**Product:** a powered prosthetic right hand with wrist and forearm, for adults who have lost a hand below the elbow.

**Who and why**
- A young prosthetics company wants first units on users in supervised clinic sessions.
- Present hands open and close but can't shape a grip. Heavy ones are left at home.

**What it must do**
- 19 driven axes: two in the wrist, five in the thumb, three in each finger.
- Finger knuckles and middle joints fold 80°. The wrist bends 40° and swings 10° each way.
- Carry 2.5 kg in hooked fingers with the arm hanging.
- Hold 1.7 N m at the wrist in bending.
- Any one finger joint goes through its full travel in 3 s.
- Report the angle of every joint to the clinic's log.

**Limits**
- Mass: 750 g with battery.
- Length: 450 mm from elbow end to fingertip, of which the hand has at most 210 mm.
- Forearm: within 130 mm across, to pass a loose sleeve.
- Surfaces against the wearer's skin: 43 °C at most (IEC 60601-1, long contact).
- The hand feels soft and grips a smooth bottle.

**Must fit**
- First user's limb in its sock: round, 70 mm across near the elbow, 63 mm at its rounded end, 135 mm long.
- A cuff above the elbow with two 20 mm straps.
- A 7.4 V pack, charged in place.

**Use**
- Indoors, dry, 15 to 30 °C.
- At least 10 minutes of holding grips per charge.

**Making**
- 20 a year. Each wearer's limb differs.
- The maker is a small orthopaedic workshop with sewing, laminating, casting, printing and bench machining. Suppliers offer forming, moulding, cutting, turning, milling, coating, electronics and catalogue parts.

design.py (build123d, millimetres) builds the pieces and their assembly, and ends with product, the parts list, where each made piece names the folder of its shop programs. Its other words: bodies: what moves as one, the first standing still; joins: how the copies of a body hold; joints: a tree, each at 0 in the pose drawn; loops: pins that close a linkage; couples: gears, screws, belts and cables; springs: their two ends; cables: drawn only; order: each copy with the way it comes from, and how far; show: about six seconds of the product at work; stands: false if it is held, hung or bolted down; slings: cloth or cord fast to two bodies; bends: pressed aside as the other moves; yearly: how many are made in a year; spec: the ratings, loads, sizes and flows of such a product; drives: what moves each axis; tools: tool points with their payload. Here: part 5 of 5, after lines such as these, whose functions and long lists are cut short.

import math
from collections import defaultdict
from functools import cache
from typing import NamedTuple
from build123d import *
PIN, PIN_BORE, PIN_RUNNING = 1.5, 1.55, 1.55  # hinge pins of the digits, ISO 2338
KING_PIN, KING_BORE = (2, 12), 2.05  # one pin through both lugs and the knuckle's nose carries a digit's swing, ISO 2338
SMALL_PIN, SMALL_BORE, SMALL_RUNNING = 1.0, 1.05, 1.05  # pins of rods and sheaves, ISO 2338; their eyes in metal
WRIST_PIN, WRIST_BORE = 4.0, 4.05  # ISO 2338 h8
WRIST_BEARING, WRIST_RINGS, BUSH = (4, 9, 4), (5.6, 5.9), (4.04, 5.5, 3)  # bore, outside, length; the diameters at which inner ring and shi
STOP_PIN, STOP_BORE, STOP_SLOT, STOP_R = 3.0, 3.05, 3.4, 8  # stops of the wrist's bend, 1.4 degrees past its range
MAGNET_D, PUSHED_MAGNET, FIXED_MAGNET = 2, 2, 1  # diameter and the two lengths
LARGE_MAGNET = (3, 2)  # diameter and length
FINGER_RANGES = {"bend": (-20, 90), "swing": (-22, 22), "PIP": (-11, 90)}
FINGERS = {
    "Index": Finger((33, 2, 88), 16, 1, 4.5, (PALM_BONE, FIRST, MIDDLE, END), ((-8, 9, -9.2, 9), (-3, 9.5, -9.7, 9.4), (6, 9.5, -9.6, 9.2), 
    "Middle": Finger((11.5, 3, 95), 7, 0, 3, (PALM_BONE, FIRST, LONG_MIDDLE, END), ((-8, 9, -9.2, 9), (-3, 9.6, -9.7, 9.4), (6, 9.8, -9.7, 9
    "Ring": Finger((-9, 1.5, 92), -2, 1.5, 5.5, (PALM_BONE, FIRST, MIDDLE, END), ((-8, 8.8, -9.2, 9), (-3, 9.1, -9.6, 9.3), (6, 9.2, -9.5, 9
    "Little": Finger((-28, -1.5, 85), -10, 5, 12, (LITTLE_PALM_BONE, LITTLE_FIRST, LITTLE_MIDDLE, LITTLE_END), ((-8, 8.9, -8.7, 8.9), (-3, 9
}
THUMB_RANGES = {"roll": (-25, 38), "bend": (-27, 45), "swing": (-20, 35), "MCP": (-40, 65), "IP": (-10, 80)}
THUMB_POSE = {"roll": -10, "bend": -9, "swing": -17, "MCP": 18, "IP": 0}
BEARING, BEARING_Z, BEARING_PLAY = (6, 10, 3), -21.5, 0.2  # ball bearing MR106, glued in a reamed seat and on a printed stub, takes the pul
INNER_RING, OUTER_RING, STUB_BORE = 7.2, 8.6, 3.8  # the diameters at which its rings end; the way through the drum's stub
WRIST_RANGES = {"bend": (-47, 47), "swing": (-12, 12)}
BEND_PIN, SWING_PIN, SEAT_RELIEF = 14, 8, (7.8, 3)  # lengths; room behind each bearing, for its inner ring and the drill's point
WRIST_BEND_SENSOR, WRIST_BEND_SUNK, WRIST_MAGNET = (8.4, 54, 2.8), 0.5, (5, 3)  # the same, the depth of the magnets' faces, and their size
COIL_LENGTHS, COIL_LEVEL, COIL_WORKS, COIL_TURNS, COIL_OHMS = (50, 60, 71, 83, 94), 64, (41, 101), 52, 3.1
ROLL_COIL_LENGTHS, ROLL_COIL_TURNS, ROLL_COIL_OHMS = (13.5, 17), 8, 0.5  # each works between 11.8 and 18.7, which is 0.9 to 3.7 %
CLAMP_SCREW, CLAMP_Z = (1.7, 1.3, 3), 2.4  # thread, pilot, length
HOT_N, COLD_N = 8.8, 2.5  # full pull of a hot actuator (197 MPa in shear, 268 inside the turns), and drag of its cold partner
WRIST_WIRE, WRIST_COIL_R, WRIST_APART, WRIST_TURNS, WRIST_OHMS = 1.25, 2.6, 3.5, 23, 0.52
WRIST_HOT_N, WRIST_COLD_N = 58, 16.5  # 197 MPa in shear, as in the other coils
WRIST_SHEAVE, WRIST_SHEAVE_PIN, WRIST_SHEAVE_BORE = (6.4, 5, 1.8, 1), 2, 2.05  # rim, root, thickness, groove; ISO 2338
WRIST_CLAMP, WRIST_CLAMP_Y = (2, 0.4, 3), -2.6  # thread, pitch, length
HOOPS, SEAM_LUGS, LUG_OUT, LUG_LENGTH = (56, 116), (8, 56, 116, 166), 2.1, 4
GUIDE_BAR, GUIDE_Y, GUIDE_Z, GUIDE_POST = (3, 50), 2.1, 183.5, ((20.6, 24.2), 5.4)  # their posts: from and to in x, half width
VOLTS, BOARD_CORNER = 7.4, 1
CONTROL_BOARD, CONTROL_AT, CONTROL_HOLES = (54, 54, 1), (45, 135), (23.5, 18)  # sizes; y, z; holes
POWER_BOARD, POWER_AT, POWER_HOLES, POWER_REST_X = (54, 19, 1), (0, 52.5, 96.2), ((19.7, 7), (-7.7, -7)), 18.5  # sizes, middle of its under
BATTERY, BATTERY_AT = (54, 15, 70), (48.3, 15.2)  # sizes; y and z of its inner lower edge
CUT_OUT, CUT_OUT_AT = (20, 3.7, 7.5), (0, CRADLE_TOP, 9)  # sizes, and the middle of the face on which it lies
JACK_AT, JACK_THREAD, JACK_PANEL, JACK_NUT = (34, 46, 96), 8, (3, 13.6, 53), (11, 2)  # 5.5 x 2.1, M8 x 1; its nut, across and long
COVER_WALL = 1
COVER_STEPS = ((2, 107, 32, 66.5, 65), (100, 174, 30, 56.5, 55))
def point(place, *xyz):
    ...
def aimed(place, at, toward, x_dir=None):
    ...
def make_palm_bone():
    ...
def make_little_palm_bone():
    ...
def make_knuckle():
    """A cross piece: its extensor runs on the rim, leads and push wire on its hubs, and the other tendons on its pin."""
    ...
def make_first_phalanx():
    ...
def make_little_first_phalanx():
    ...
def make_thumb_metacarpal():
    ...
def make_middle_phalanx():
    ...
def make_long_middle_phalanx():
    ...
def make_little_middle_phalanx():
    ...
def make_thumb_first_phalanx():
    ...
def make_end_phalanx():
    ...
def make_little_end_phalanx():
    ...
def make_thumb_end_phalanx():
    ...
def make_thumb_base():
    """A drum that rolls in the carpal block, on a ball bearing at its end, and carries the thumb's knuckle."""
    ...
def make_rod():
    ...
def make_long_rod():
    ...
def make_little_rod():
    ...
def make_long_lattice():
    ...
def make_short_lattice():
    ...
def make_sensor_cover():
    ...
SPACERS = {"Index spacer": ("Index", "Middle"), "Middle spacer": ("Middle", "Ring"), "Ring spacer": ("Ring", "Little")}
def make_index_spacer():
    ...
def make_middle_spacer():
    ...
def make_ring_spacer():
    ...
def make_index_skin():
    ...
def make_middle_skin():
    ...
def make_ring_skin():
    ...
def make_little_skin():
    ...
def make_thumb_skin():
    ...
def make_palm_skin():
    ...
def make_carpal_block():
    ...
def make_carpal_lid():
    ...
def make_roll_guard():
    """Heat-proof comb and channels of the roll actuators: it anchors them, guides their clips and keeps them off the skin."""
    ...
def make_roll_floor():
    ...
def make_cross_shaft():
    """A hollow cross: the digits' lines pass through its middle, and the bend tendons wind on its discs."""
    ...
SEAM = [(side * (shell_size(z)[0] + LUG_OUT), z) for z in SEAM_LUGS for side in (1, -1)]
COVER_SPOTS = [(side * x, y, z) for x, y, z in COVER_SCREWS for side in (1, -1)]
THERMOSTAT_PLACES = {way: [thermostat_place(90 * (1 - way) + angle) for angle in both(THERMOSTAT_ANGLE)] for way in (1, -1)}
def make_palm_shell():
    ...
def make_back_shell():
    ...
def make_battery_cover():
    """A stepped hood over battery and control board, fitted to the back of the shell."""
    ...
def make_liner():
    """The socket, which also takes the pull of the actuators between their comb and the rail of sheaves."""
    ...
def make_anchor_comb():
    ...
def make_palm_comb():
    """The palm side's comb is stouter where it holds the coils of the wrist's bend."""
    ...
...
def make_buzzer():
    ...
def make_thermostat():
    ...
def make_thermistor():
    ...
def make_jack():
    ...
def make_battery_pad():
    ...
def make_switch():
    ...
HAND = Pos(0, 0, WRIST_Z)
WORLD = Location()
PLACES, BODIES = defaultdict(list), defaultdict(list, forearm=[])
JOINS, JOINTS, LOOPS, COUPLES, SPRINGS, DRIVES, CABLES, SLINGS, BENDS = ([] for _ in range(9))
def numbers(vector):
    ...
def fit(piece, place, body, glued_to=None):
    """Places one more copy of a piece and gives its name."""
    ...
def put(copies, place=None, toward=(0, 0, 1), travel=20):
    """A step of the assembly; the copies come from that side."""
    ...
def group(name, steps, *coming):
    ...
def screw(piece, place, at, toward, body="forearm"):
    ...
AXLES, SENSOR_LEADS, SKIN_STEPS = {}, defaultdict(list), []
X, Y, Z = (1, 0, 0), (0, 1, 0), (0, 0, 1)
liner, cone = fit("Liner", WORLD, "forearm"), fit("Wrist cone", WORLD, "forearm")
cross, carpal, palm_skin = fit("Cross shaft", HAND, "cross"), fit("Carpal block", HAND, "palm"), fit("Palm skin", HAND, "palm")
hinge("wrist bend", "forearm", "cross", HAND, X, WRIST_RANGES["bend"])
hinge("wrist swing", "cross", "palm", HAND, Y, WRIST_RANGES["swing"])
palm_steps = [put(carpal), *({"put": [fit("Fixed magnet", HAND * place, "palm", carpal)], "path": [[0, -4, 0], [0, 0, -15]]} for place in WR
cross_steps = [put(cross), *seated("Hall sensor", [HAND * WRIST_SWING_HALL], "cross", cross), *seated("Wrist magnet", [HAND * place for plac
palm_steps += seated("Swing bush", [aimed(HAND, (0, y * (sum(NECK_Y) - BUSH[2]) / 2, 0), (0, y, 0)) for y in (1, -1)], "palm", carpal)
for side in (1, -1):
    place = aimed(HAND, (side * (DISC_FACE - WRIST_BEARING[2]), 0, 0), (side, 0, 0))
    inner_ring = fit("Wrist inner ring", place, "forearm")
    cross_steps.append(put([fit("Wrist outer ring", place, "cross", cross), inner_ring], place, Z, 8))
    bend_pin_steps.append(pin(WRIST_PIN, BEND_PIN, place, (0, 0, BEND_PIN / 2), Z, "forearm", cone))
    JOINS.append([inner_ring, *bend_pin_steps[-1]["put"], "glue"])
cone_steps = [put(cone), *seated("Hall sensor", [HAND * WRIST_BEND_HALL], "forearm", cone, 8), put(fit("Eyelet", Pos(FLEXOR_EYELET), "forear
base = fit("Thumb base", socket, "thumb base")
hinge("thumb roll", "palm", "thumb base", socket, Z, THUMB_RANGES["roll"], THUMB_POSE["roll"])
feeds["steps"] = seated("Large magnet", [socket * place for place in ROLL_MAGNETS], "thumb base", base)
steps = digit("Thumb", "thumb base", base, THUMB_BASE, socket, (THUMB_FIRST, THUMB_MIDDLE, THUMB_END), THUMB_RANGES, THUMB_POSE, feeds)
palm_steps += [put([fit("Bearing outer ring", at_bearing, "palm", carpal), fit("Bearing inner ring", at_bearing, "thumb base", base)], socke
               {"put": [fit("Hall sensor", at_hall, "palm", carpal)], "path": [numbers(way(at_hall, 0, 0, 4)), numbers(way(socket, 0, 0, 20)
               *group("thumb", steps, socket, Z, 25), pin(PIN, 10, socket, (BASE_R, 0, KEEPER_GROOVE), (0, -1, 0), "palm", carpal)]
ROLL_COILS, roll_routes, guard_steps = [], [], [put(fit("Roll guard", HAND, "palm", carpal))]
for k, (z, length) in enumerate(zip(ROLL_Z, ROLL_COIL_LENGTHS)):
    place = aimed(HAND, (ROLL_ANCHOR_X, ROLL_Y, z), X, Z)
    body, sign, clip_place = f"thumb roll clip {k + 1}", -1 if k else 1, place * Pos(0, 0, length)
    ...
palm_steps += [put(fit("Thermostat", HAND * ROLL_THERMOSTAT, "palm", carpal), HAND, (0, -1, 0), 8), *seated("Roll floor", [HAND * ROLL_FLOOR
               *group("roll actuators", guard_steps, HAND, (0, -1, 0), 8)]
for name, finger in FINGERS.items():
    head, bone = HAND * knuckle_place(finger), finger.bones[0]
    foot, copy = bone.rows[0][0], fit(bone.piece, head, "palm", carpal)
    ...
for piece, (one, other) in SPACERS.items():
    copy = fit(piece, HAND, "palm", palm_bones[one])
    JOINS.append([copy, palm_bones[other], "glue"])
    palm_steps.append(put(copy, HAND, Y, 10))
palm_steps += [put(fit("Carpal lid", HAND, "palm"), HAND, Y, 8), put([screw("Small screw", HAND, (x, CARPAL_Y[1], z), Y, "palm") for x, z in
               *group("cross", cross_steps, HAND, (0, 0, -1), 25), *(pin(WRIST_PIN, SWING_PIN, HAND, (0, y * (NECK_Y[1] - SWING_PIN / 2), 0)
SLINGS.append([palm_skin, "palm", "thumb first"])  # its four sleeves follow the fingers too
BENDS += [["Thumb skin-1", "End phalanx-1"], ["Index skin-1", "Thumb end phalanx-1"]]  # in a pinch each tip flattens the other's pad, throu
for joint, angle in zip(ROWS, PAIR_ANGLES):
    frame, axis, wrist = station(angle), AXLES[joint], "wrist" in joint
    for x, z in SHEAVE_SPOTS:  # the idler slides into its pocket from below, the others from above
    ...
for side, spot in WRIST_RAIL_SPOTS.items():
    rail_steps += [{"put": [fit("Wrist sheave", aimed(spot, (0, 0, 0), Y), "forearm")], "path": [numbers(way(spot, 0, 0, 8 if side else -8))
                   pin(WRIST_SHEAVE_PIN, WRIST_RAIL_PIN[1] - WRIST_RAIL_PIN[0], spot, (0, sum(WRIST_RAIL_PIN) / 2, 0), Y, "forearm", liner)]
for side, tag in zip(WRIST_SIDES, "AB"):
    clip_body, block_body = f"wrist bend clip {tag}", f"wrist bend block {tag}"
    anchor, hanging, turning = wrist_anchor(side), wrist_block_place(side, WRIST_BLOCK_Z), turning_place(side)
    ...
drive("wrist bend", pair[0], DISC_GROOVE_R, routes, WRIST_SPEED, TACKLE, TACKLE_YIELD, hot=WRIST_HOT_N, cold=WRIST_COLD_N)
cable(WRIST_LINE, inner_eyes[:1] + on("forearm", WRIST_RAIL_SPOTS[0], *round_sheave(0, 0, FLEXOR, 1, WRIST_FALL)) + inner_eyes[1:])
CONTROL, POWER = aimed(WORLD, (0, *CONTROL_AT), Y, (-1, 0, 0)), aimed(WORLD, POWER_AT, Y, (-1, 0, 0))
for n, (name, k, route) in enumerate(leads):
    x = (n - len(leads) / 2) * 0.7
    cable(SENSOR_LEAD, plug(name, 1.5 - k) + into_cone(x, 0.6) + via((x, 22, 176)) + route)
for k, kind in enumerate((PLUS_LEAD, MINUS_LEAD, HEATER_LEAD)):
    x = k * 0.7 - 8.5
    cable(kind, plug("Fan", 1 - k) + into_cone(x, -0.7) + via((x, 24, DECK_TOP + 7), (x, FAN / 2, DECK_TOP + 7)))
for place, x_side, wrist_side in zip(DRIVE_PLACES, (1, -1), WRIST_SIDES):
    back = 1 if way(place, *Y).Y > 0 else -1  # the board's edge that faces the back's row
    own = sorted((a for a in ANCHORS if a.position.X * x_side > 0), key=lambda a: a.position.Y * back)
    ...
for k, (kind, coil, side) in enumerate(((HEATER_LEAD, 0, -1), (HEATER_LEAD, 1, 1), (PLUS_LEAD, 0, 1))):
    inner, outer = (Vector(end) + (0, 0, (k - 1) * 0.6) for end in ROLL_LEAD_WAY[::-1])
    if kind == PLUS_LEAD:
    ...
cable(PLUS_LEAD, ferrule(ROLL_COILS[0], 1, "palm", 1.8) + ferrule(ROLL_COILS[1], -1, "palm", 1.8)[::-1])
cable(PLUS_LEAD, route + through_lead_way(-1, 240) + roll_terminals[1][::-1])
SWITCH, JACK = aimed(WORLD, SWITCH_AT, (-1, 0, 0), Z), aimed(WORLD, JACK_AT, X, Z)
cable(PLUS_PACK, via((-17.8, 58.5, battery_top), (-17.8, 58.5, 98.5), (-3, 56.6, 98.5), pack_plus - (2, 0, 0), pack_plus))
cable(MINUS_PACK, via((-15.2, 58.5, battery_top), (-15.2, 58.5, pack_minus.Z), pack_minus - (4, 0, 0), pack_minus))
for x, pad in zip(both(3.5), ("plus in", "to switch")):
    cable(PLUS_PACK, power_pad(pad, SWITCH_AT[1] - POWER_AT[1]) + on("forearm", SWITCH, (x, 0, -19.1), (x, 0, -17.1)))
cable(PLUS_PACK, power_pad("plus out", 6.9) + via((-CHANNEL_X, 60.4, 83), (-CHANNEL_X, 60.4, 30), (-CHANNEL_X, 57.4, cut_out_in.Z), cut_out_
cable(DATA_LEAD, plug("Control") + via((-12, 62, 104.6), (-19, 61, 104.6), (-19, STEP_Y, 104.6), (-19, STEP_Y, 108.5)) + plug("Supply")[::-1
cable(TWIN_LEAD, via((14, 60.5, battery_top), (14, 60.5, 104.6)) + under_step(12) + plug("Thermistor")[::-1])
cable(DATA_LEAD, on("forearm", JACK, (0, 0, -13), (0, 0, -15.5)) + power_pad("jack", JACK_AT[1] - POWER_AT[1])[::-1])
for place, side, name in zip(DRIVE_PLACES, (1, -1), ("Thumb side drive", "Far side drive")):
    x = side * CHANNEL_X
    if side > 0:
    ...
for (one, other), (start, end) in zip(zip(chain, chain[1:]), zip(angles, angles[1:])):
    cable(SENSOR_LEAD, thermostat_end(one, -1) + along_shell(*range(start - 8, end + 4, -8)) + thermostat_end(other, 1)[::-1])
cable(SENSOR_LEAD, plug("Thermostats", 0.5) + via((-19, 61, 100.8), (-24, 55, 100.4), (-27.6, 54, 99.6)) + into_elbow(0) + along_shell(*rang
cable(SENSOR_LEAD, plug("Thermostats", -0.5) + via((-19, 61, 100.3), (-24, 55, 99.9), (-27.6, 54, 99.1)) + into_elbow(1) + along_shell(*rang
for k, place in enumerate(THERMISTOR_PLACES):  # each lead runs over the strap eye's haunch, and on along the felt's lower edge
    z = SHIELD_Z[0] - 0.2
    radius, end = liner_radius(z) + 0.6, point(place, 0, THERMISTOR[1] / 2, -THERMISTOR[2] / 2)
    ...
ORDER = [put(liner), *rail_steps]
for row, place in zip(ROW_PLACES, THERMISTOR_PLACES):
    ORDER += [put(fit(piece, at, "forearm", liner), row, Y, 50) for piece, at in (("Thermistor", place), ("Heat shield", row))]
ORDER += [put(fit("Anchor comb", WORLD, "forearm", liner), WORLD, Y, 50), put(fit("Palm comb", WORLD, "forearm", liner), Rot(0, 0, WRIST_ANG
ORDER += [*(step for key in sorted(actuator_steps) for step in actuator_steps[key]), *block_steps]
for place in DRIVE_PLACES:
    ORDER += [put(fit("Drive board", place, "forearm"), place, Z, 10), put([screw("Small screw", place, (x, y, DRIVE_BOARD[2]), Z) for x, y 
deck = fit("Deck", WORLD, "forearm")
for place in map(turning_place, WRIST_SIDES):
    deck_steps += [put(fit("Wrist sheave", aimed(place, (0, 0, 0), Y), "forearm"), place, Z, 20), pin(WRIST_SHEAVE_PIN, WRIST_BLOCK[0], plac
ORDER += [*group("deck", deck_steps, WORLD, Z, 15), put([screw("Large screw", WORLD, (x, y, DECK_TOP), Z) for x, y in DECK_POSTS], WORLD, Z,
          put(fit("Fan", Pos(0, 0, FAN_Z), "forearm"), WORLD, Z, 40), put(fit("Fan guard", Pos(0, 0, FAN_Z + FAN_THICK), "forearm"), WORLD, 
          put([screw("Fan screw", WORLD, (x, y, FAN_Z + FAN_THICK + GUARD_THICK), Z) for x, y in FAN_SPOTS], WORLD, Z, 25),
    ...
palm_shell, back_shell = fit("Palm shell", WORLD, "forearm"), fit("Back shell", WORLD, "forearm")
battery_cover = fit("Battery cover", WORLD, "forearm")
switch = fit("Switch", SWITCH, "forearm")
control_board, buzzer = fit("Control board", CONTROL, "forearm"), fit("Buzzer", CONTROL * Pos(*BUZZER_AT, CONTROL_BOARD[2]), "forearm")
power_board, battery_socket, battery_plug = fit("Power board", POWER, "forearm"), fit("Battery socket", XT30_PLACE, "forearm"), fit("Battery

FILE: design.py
JOINS += [[switch, back_shell, "snap"], [battery_socket, power_board, "solder"], [battery_plug, battery_socket, "press"], [buzzer, control_board, "solder"]]
low, high, _, first, last = COVER_STEPS[0]
roof = Vector(0, last - first, high - low - 2 * COVER_WALL)
battery_pad = fit("Battery pad", aimed(WORLD, Vector(0, first - COVER_WALL, low + COVER_WALL) + roof * 0.45, roof.cross(Vector(X)) * -1, X), "forearm", battery_cover)
for name, shell, side in (("palm side", palm_shell, -1), ("back", back_shell, 1)):
    ORDER += group(name, [put(shell), *(put(fit("Thermostat", place, "forearm", shell), place, Y, 8) for place in THERMOSTAT_PLACES[side])], WORLD, (0, side, 0), 60)
ORDER += [put([screw("Seam screw", WORLD, (x, -LUG_LENGTH, z), (0, -1, 0)) for x, z in SEAM], WORLD, (0, -1, 0), 15),
          put([fit("Seam nut", aimed(WORLD, (x, LUG_LENGTH, z), Y, X), "forearm") for x, z in SEAM], WORLD, Y, 8),
          *group("control", [put(control_board), put(buzzer, WORLD, Y, 10)], WORLD, Y, 10), put([screw("Small screw", CONTROL, (x, y, CONTROL_BOARD[2]), Z) for x, y in CONTROL_SPOTS], WORLD, Y, 10),
          put(fit("Cut-out", Pos(CUT_OUT_AT), "forearm", back_shell), WORLD, Y, 20), put(switch, WORLD, (-1, 0, 0), 25), put(fit("Charging socket", JACK, "forearm"), WORLD, X, 20),
          {"put": [fit("Socket nut", aimed(JACK, (0, 0, -JACK_PANEL[0] - JACK_NUT[1]), Z, X), "forearm")], "path": [[-10.2, 0, 0], [0, 20, 0]]},
          *group("power", [put(power_board), put(battery_socket, WORLD, Y, 10)], WORLD, Y, 20), put([screw("Small screw", POWER, (x, y, POWER_BOARD[2]), Z) for x, y in POWER_HOLES], WORLD, Y, 10),
          put(fit("Battery", Pos(0, *BATTERY_AT), "forearm"), WORLD, Y, 20), {"put": [battery_plug], "path": [[-6, 0, 0], [0, 20, 0]]},
          *group("cover", [put(battery_cover), put(battery_pad, WORLD, (0, -1, 0), 40)], WORLD, Y, 50),
          put([screw("Cover screw", WORLD, (x, y + 1.5, z), Y) for x, y, z in COVER_SPOTS], WORLD, Y, 40),
          put(palm_skin, WORLD, Z, 200), *SKIN_STEPS]


def grip(**angles):
    """Joint values from the angles of the hand: a list for each finger, and for the thumb, in the order of its ranges."""
    move = {}
    for name, values in angles.items():
        if name == "wrist":
            joints, pose = WRIST_RANGES, {}
        else:
            joints, pose = (THUMB_RANGES, THUMB_POSE) if name == "thumb" else (FINGER_RANGES, {"swing": FINGERS[name.title()].swing})
        move.update({f"{name} {joint}": value - pose.get(joint, 0) for joint, value in zip(joints, values)})
    return move


SPREAD = grip(wrist=(-15, 0), index=(-8, 10, 0), middle=(-8, 3, 0), ring=(-8, -4, 0), little=(-8, -6, 0), thumb=(-15, -20, -17, 0, -5))
PINCH = grip(wrist=(-10, 6), index=(40, 4, 31), middle=(22, 0, 18), ring=(12, -2, 12), little=(5, -5, 8), thumb=(-2, 7, 4, 21, 16))
GRASP = grip(wrist=(32, -6), index=(50, 2, 42), middle=(52, 0, 42), ring=(52, 0, 42), little=(50, 0, 42), thumb=(22, -6, 25, 18, 25))
SHOW = [{"move": SPREAD, "seconds": 1}, {"move": PINCH, "seconds": 1.8}, {"move": GRASP, "seconds": 1.9}, {"move": dict.fromkeys(GRASP, 0), "seconds": 1.6}]


def copies(piece, shape):
    return [place * shape for place in PLACES[piece]]


if __name__ == "__main__":
    assembly = Compound(children=[
        *copies("Liner", make_liner()),  # Liner
        *copies("Deck", make_deck()),  # Deck
        *copies("Wrist cone", make_wrist_cone()),  # Wrist cone
        *copies("Palm shell", make_palm_shell()),  # Palm shell
        *copies("Back shell", make_back_shell()),  # Back shell
        *copies("Battery cover", make_battery_cover()),  # Battery cover
        *copies("Cross shaft", make_cross_shaft()),  # Cross shaft
        *copies("Carpal block", make_carpal_block()),  # Carpal block
        *copies("Carpal lid", make_carpal_lid()),  # Carpal lid
        *copies("Roll guard", make_roll_guard()),  # Roll guard
        *copies("Roll floor", make_roll_floor()),  # Roll floor
        *copies("Anchor comb", make_anchor_comb()),  # Anchor comb
        *copies("Palm comb", make_palm_comb()),  # Palm comb
        *copies("Heat shield", make_heat_shield()),  # Heat shield
        *copies("Index spacer", make_index_spacer()),  # Index spacer
        *copies("Middle spacer", make_middle_spacer()),  # Middle spacer
        *copies("Ring spacer", make_ring_spacer()),  # Ring spacer
        *copies("Palm bone", make_palm_bone()),  # Palm bone
        *copies("Little palm bone", make_little_palm_bone()),  # Little palm bone
        *copies("Thumb base", make_thumb_base()),  # Thumb base
        *copies("Knuckle", make_knuckle()),  # Knuckle
        *copies("First phalanx", make_first_phalanx()),  # First phalanx
        *copies("Little first phalanx", make_little_first_phalanx()),  # Little first phalanx
        *copies("Thumb metacarpal", make_thumb_metacarpal()),  # Thumb metacarpal
        *copies("Middle phalanx", make_middle_phalanx()),  # Middle phalanx
        *copies("Long middle phalanx", make_long_middle_phalanx()),  # Long middle phalanx
        *copies("Little middle phalanx", make_little_middle_phalanx()),  # Little middle phalanx
        *copies("Thumb first phalanx", make_thumb_first_phalanx()),  # Thumb first phalanx
        *copies("End phalanx", make_end_phalanx()),  # End phalanx
        *copies("Little end phalanx", make_little_end_phalanx()),  # Little end phalanx
        *copies("Thumb end phalanx", make_thumb_end_phalanx()),  # Thumb end phalanx
        *copies("Long lattice", make_long_lattice()),  # Long lattice
        *copies("Short lattice", make_short_lattice()),  # Short lattice
        *copies("Sensor cover", make_sensor_cover()),  # Sensor cover
        *copies("Moving block", make_moving_block()),  # Moving block
        *copies("Fan guard", make_fan_guard()),  # Fan guard
        *copies("Rod", make_rod()),  # Rod
        *copies("Long rod", make_long_rod()),  # Long rod
        *copies("Little rod", make_little_rod()),  # Little rod
        *copies("Sheave", make_sheave()),  # Sheave
        *copies("Wrist sheave", make_wrist_sheave()),  # Wrist sheave
        *copies("Wrist block", make_wrist_block()),  # Wrist block
        *copies("Wrist clip", make_wrist_clip()),  # Wrist clip
        *copies("Palm skin", make_palm_skin()),  # Palm skin
        *copies("Index skin", make_index_skin()),  # Index skin
        *copies("Middle skin", make_middle_skin()),  # Middle skin
        *copies("Ring skin", make_ring_skin()),  # Ring skin
        *copies("Little skin", make_little_skin()),  # Little skin
        *copies("Thumb skin", make_thumb_skin()),  # Thumb skin
        *copies("Drive board", make_drive_board()),  # Drive board
        *copies("Control board", make_control_board()),  # Control board
        *copies("Power board", make_power_board()),  # Power board
        *copies("Actuator spring at 50", make_actuator_spring(COIL_LENGTHS[0])),  # Actuator spring at 50
        *copies("Actuator spring at 60", make_actuator_spring(COIL_LENGTHS[1])),  # Actuator spring at 60
        *copies("Actuator spring at 71", make_actuator_spring(COIL_LENGTHS[2])),  # Actuator spring at 71
        *copies("Actuator spring at 83", make_actuator_spring(COIL_LENGTHS[3])),  # Actuator spring at 83
        *copies("Actuator spring at 94", make_actuator_spring(COIL_LENGTHS[4])),  # Actuator spring at 94
        *copies("Actuator clip", make_actuator_clip()),  # Actuator clip
        *copies("Lower roll spring", make_roll_spring(0)),  # Lower roll spring
        *copies("Upper roll spring", make_roll_spring(1)),  # Upper roll spring
        *copies("Roll clip", make_roll_clip()),  # Roll clip
        *copies("Wrist spring", make_wrist_spring()),  # Wrist spring
        *copies("Actuator sleeve", make_sleeve()),  # Actuator sleeve
        *copies("Roll sleeve", make_sleeve()),  # Roll sleeve
        *copies("Wrist sleeve", make_wrist_sleeve()),  # Wrist sleeve
        *copies("Eyelet", make_eyelet()),  # Eyelet
        *copies("Hall sensor", make_hall_sensor()),  # Hall sensor
        *copies("Pushed magnet", make_magnet(MAGNET_D, PUSHED_MAGNET)),  # Pushed magnet
        *copies("Fixed magnet", make_magnet(MAGNET_D, FIXED_MAGNET)),  # Fixed magnet
        *copies("Large magnet", make_magnet(*LARGE_MAGNET)),  # Large magnet
        *copies("Wrist magnet", make_magnet(*WRIST_MAGNET)),  # Wrist magnet
        *copies("Bearing inner ring", make_bearing_ring(BEARING[0], INNER_RING, BEARING[2])),  # Bearing inner ring
        *copies("Bearing outer ring", make_bearing_ring(OUTER_RING, *BEARING[1:])),  # Bearing outer ring
        *copies("Wrist inner ring", make_bearing_ring(WRIST_BEARING[0], WRIST_RINGS[0], WRIST_BEARING[2])),  # Wrist inner ring
        *copies("Wrist outer ring", make_bearing_ring(WRIST_RINGS[1], *WRIST_BEARING[1:])),  # Wrist outer ring
        *copies("Swing bush", make_bearing_ring(*BUSH)),  # Swing bush
        *copies("Fan", make_fan()),  # Fan
        *copies("Battery", make_battery()),  # Battery
        *copies("Battery pad", make_battery_pad()),  # Battery pad
        *copies("Battery plug", make_battery_plug()),  # Battery plug
        *copies("Battery socket", make_battery_socket()),  # Battery socket
        *copies("Cut-out", make_cut_out()),  # Cut-out
        *copies("Buzzer", make_buzzer()),  # Buzzer
        *copies("Thermostat", make_thermostat()),  # Thermostat
        *copies("Thermistor", make_thermistor()),  # Thermistor
        *copies("Switch", make_switch()),  # Switch
        *copies("Charging socket", make_jack()),  # Charging socket
        *copies("Pin 1x3", make_dowel(SMALL_PIN, 3)),  # Pin 1x3
        *copies("Pin 1x5", make_dowel(SMALL_PIN, 5)),  # Pin 1x5
        *copies("Pin 1.5x8", make_dowel(PIN, 8)),  # Pin 1.5x8
        *copies("Pin 1.5x10", make_dowel(PIN, 10)),  # Pin 1.5x10
        *copies("Pin 1.5x12", make_dowel(PIN, 12)),  # Pin 1.5x12
        *copies("Pin 1.5x14", make_dowel(PIN, 14)),  # Pin 1.5x14
        *copies("Pin 2x5", make_dowel(WRIST_SHEAVE_PIN, 5)),  # Pin 2x5
        *copies("Pin 2x6", make_dowel(WRIST_SHEAVE_PIN, 6)),  # Pin 2x6
        *copies("Pin 2x12", make_dowel(*KING_PIN)),  # Pin 2x12
        *copies("Pin 3x12", make_dowel(STOP_PIN, 12)),  # Pin 3x12
        *copies("Pin 3x50", make_dowel(*GUIDE_BAR)),  # Pin 3x50
        *copies("Pin 4x8", make_dowel(WRIST_PIN, SWING_PIN)),  # Pin 4x8
        *copies("Pin 4x14", make_dowel(WRIST_PIN, BEND_PIN)),  # Pin 4x14
        *copies("Small screw", make_screw(1.7, 4.5, 3.2, 1.4, 1.36)),  # Small screw
        *copies("Cover screw", make_screw(1.7, 6, 3.2, 1.4, 1.36)),  # Cover screw
        *copies("Large screw", make_screw(2.2, 6.5, 4.2, 1.8, 1.76)),  # Large screw
        *copies("Fan screw", make_screw(2.9, 30, 5.5, 2.4, 2.32)),  # Fan screw
        *copies("Clamp screw", make_screw(CLAMP_SCREW[0], CLAMP_SCREW[2], 3.2, 1.4, 1.36)),  # Clamp screw
        *copies("Wrist clamp screw", make_screw(WRIST_CLAMP[0], WRIST_CLAMP[2], 4, 1.6, 0.24)),  # Wrist clamp screw
        *copies("Seam screw", make_screw(1.6, 10, 3.2, 1.3, 0.2)),  # Seam screw
        *copies("Seam nut", make_nut(1.6, 3.2, 1.3)),  # Seam nut
        *copies("Socket nut", make_nut(JACK_THREAD, *JACK_NUT)),  # Socket nut
    ])


def made(material, finish, *names):
    return {name: {"folder": name.lower().replace(" ", "_"), "material": material, "finish": finish} for name in names}


ACTUATOR = f"shape-memory spring actuator, twin coated NiTi coil 0.5 x 2.7, {COIL_TURNS} turns, 90 C, {HOT_N} N, {COIL_OHMS} ohm"
ROLL_ACTUATOR = f"shape-memory spring actuator, twin coated NiTi coil 0.5 x 2.7, {ROLL_COIL_TURNS} turns, 90 C, {HOT_N} N, {ROLL_COIL_OHMS} ohm"
WRIST_ACTUATOR = f"shape-memory spring actuator, twin coated NiTi coil {WRIST_WIRE} x {2 * WRIST_COIL_R + WRIST_WIRE}, {WRIST_TURNS} turns, 90 C, {WRIST_HOT_N} N, {WRIST_OHMS} ohm"

product = {
    "name": "19-axis prosthetic hand with shape-memory drive",
    "yearly": 20,
    "pieces": {
        **made("resin", "#f3f3f0 plastic", "Liner", "Deck", "Wrist cone", "Palm shell", "Back shell", "Battery cover", "Cross shaft", "Carpal block", "Carpal lid", *SPACERS,
               "Palm bone", "Little palm bone", "Thumb base", "Knuckle", "First phalanx", "Little first phalanx", "Thumb metacarpal", "Middle phalanx", "Long middle phalanx",
               "Little middle phalanx", "Thumb first phalanx", "End phalanx", "Little end phalanx", "Thumb end phalanx", "Long lattice", "Short lattice", "Sensor cover", "Moving block", "Fan guard"),
        **made("PA12", "#f3f3f0 plastic", "Anchor comb", "Palm comb", "Roll guard", "Actuator clip", "Roll clip", "Wrist block"),
        **made("felt", "#e6dfc0 rubber", "Heat shield"),
        **made("stainless steel 304", "stainless steel", "Rod", "Long rod", "Little rod"),
        **made("aluminium 5052-H32", "aluminium", "Roll floor"),
        **made("aluminium 6061-T6", "aluminium", "Wrist clip"),
        **made("acetal (POM)", "white plastic", "Sheave"),
        **made("brass C360", "brass", "Wrist sheave"),
        **made("silicone", "#ecebe6 rubber", "Palm skin", "Index skin", "Middle skin", "Ring skin", "Little skin", "Thumb skin"),  # Shore 00-20, poured into printed moulds

        **made("FR4", "green plastic", "Drive board", "Control board", "Power board"),
        # one bought spring, at the five lengths that it has with the hand open
        **{name: {"bought": ACTUATOR, "material": "nitinol", "finish": "blackened steel", "grams": 1.05} for name in PLACES if name.startswith("Actuator spring")},
        **{name: {"bought": ROLL_ACTUATOR, "material": "nitinol", "finish": "blackened steel", "grams": 0.28} for name in ("Lower roll spring", "Upper roll spring")},
        "Wrist spring": {"bought": WRIST_ACTUATOR, "material": "nitinol", "finish": "blackened steel", "grams": 6.6},
        **{f"{kind} sleeve": {"bought": unit, "material": "brass C360", "finish": "chrome", "grams": grams}
           for kind, unit, grams in (("Actuator", ACTUATOR, 0.012), ("Roll", ROLL_ACTUATOR, 0.012), ("Wrist", WRIST_ACTUATOR, 0.055))},
        "Eyelet": {"bought": "flanged ceramic eyelet, thread guide 1.2 x 3 x 3.8", "material": "alumina ceramic", "finish": "white plastic", "grams": 0.09},
        "Hall sensor": {"bought": "linear Hall sensor SS49E, TO-92S, 3.3 V 6 mA", "material": "bakelite", "finish": "black plastic", "grams": 0.05},
        "Pushed magnet": {"bought": "MAGNET 2x2"},
        "Fixed magnet": {"bought": "MAGNET 2x1"},
        "Large magnet": {"bought": "MAGNET 3x2"},
        "Wrist magnet": {"bought": "MAGNET 5x3"},
        **{name: {"bought": "BEARING 684"} for name in ("Wrist inner ring", "Wrist outer ring")},
        "Swing bush": {"bought": "wrapped bush with PTFE lining, ISO 3547, 4 x 5.5 x 3", "material": "stainless steel 304", "finish": "stainless steel", "grams": 0.25},
        **{name: {"bought": "deep-groove ball bearing MR106, 6 x 10 x 3", "material": "bearing steel 100Cr6", "finish": "stainless steel", "grams": 0.35} for name in ("Bearing inner ring", "Bearing outer ring")},
        "Fan": {"bought": "axial fan 40 x 40 x 20 with tacho, 5 V 1.75 W, 20 m3/h, 190 Pa", "material": "PBT-GF30", "finish": "black plastic", "grams": 35},
        "Battery": {"bought": "lithium polymer battery pack 7.4 V 2200 mAh 15 A with protecting and balancing board and thermistor", "material": "PVC", "finish": "#3f7fb5 plastic", "grams": 125},
        "Battery pad": {"bought": "self-adhesive foam pad 30 x 30 x 2", "material": "foam", "finish": "black rubber", "grams": 0.3},
        "Battery plug": {"bought": "plug XT30U-F, 15 A", "material": "PA6", "finish": "#e0b020 plastic", "grams": 0.9},
        "Battery socket": {"bought": "board socket XT30PW-M, 15 A", "material": "PA6", "finish": "#e0b020 plastic", "grams": 1.3},
        "Cut-out": {"bought": "thermal cut-out KSD9700, opens at 60 C, 16 A", "material": "PBT-GF30", "finish": "white plastic", "grams": 2},
        "Buzzer": {"bought": "piezo sounder 12 x 12 x 3, surface mount, 4 kHz, 75 dB at 10 cm", "material": "PBT-GF30", "finish": "black plastic", "grams": 0.5},
        "Thermostat": {"bought": "miniature thermostat TB02, opens at 55 C, 4 A at 12 V", "material": "PBT-GF30", "finish": "white plastic", "grams": 0.4},
        "Thermistor": {"bought": "film thermistor NTC 10k, 25 x 3.6", "material": "PET", "finish": "#c88a2a plastic", "grams": 0.05},
        "Charging socket": {"bought": "JACK 5.5x2.1"},
        "Socket nut": {"bought": "panel nut M8 x 1", "material": "brass C360", "finish": "chrome", "grams": 0.9,
                       "threads": [{"male": False, "d": JACK_THREAD, "pitch": 1, "from": [0, 0, 0], "to": [0, 0, JACK_NUT[1]]}]},
        "Switch": {"bought": "SWITCH rocker", "finish": "white plastic"},  # rated 15 A at 12 V
        **{name: {"bought": name.replace("Pin", "ISO2338")} for name in PLACES if name.startswith("Pin")},
        "Small screw": {"bought": "TAPPING 1.7x4.5"},
        "Cover screw": {"bought": "TAPPING 1.7x6"},
        "Large screw": {"bought": "TAPPING 2.2x6.5"},
        "Fan screw": {"bought": "TAPPING 2.9x30"},
        "Clamp screw": {"bought": "TAPPING 1.7x3"},
        "Wrist clamp screw": {"bought": "ISO7045 M2x3"},
        "Seam screw": {"bought": "ISO7045 M1.6x10"},
        "Seam nut": {"bought": "ISO4032 M1.6"},  # set with thread locker
    },
    "bodies": dict(BODIES),
    "joins": JOINS,
    "joints": JOINTS,
    "loops": LOOPS,
    "couples": COUPLES,
    "springs": SPRINGS,
    "slings": SLINGS,
    "bends": BENDS,
    "drives": DRIVES,
    "tools": [{"on": carpal, "at": numbers(point(HAND, 3, -20, 70)), "payload_kg": 2.5}],
    "cables": CABLES,
    "order": ORDER,
    "show": SHOW,
    "stands": False,  # it is worn on the residual limb
    "spec": {"grams": 584, "size": [None, None, 403], "volts": VOLTS,
             "loads": [{"joint": "wrist bend", "newton_metres": 1.7}, {"on": carpal, "newtons": 25, "way": [0, 0, 1]},
                       *({"on": BODIES[f"{name.lower()} middle"][0], "newtons": 25 / len(FINGERS), "way": [0, 0, 1]} for name in FINGERS)]},
}
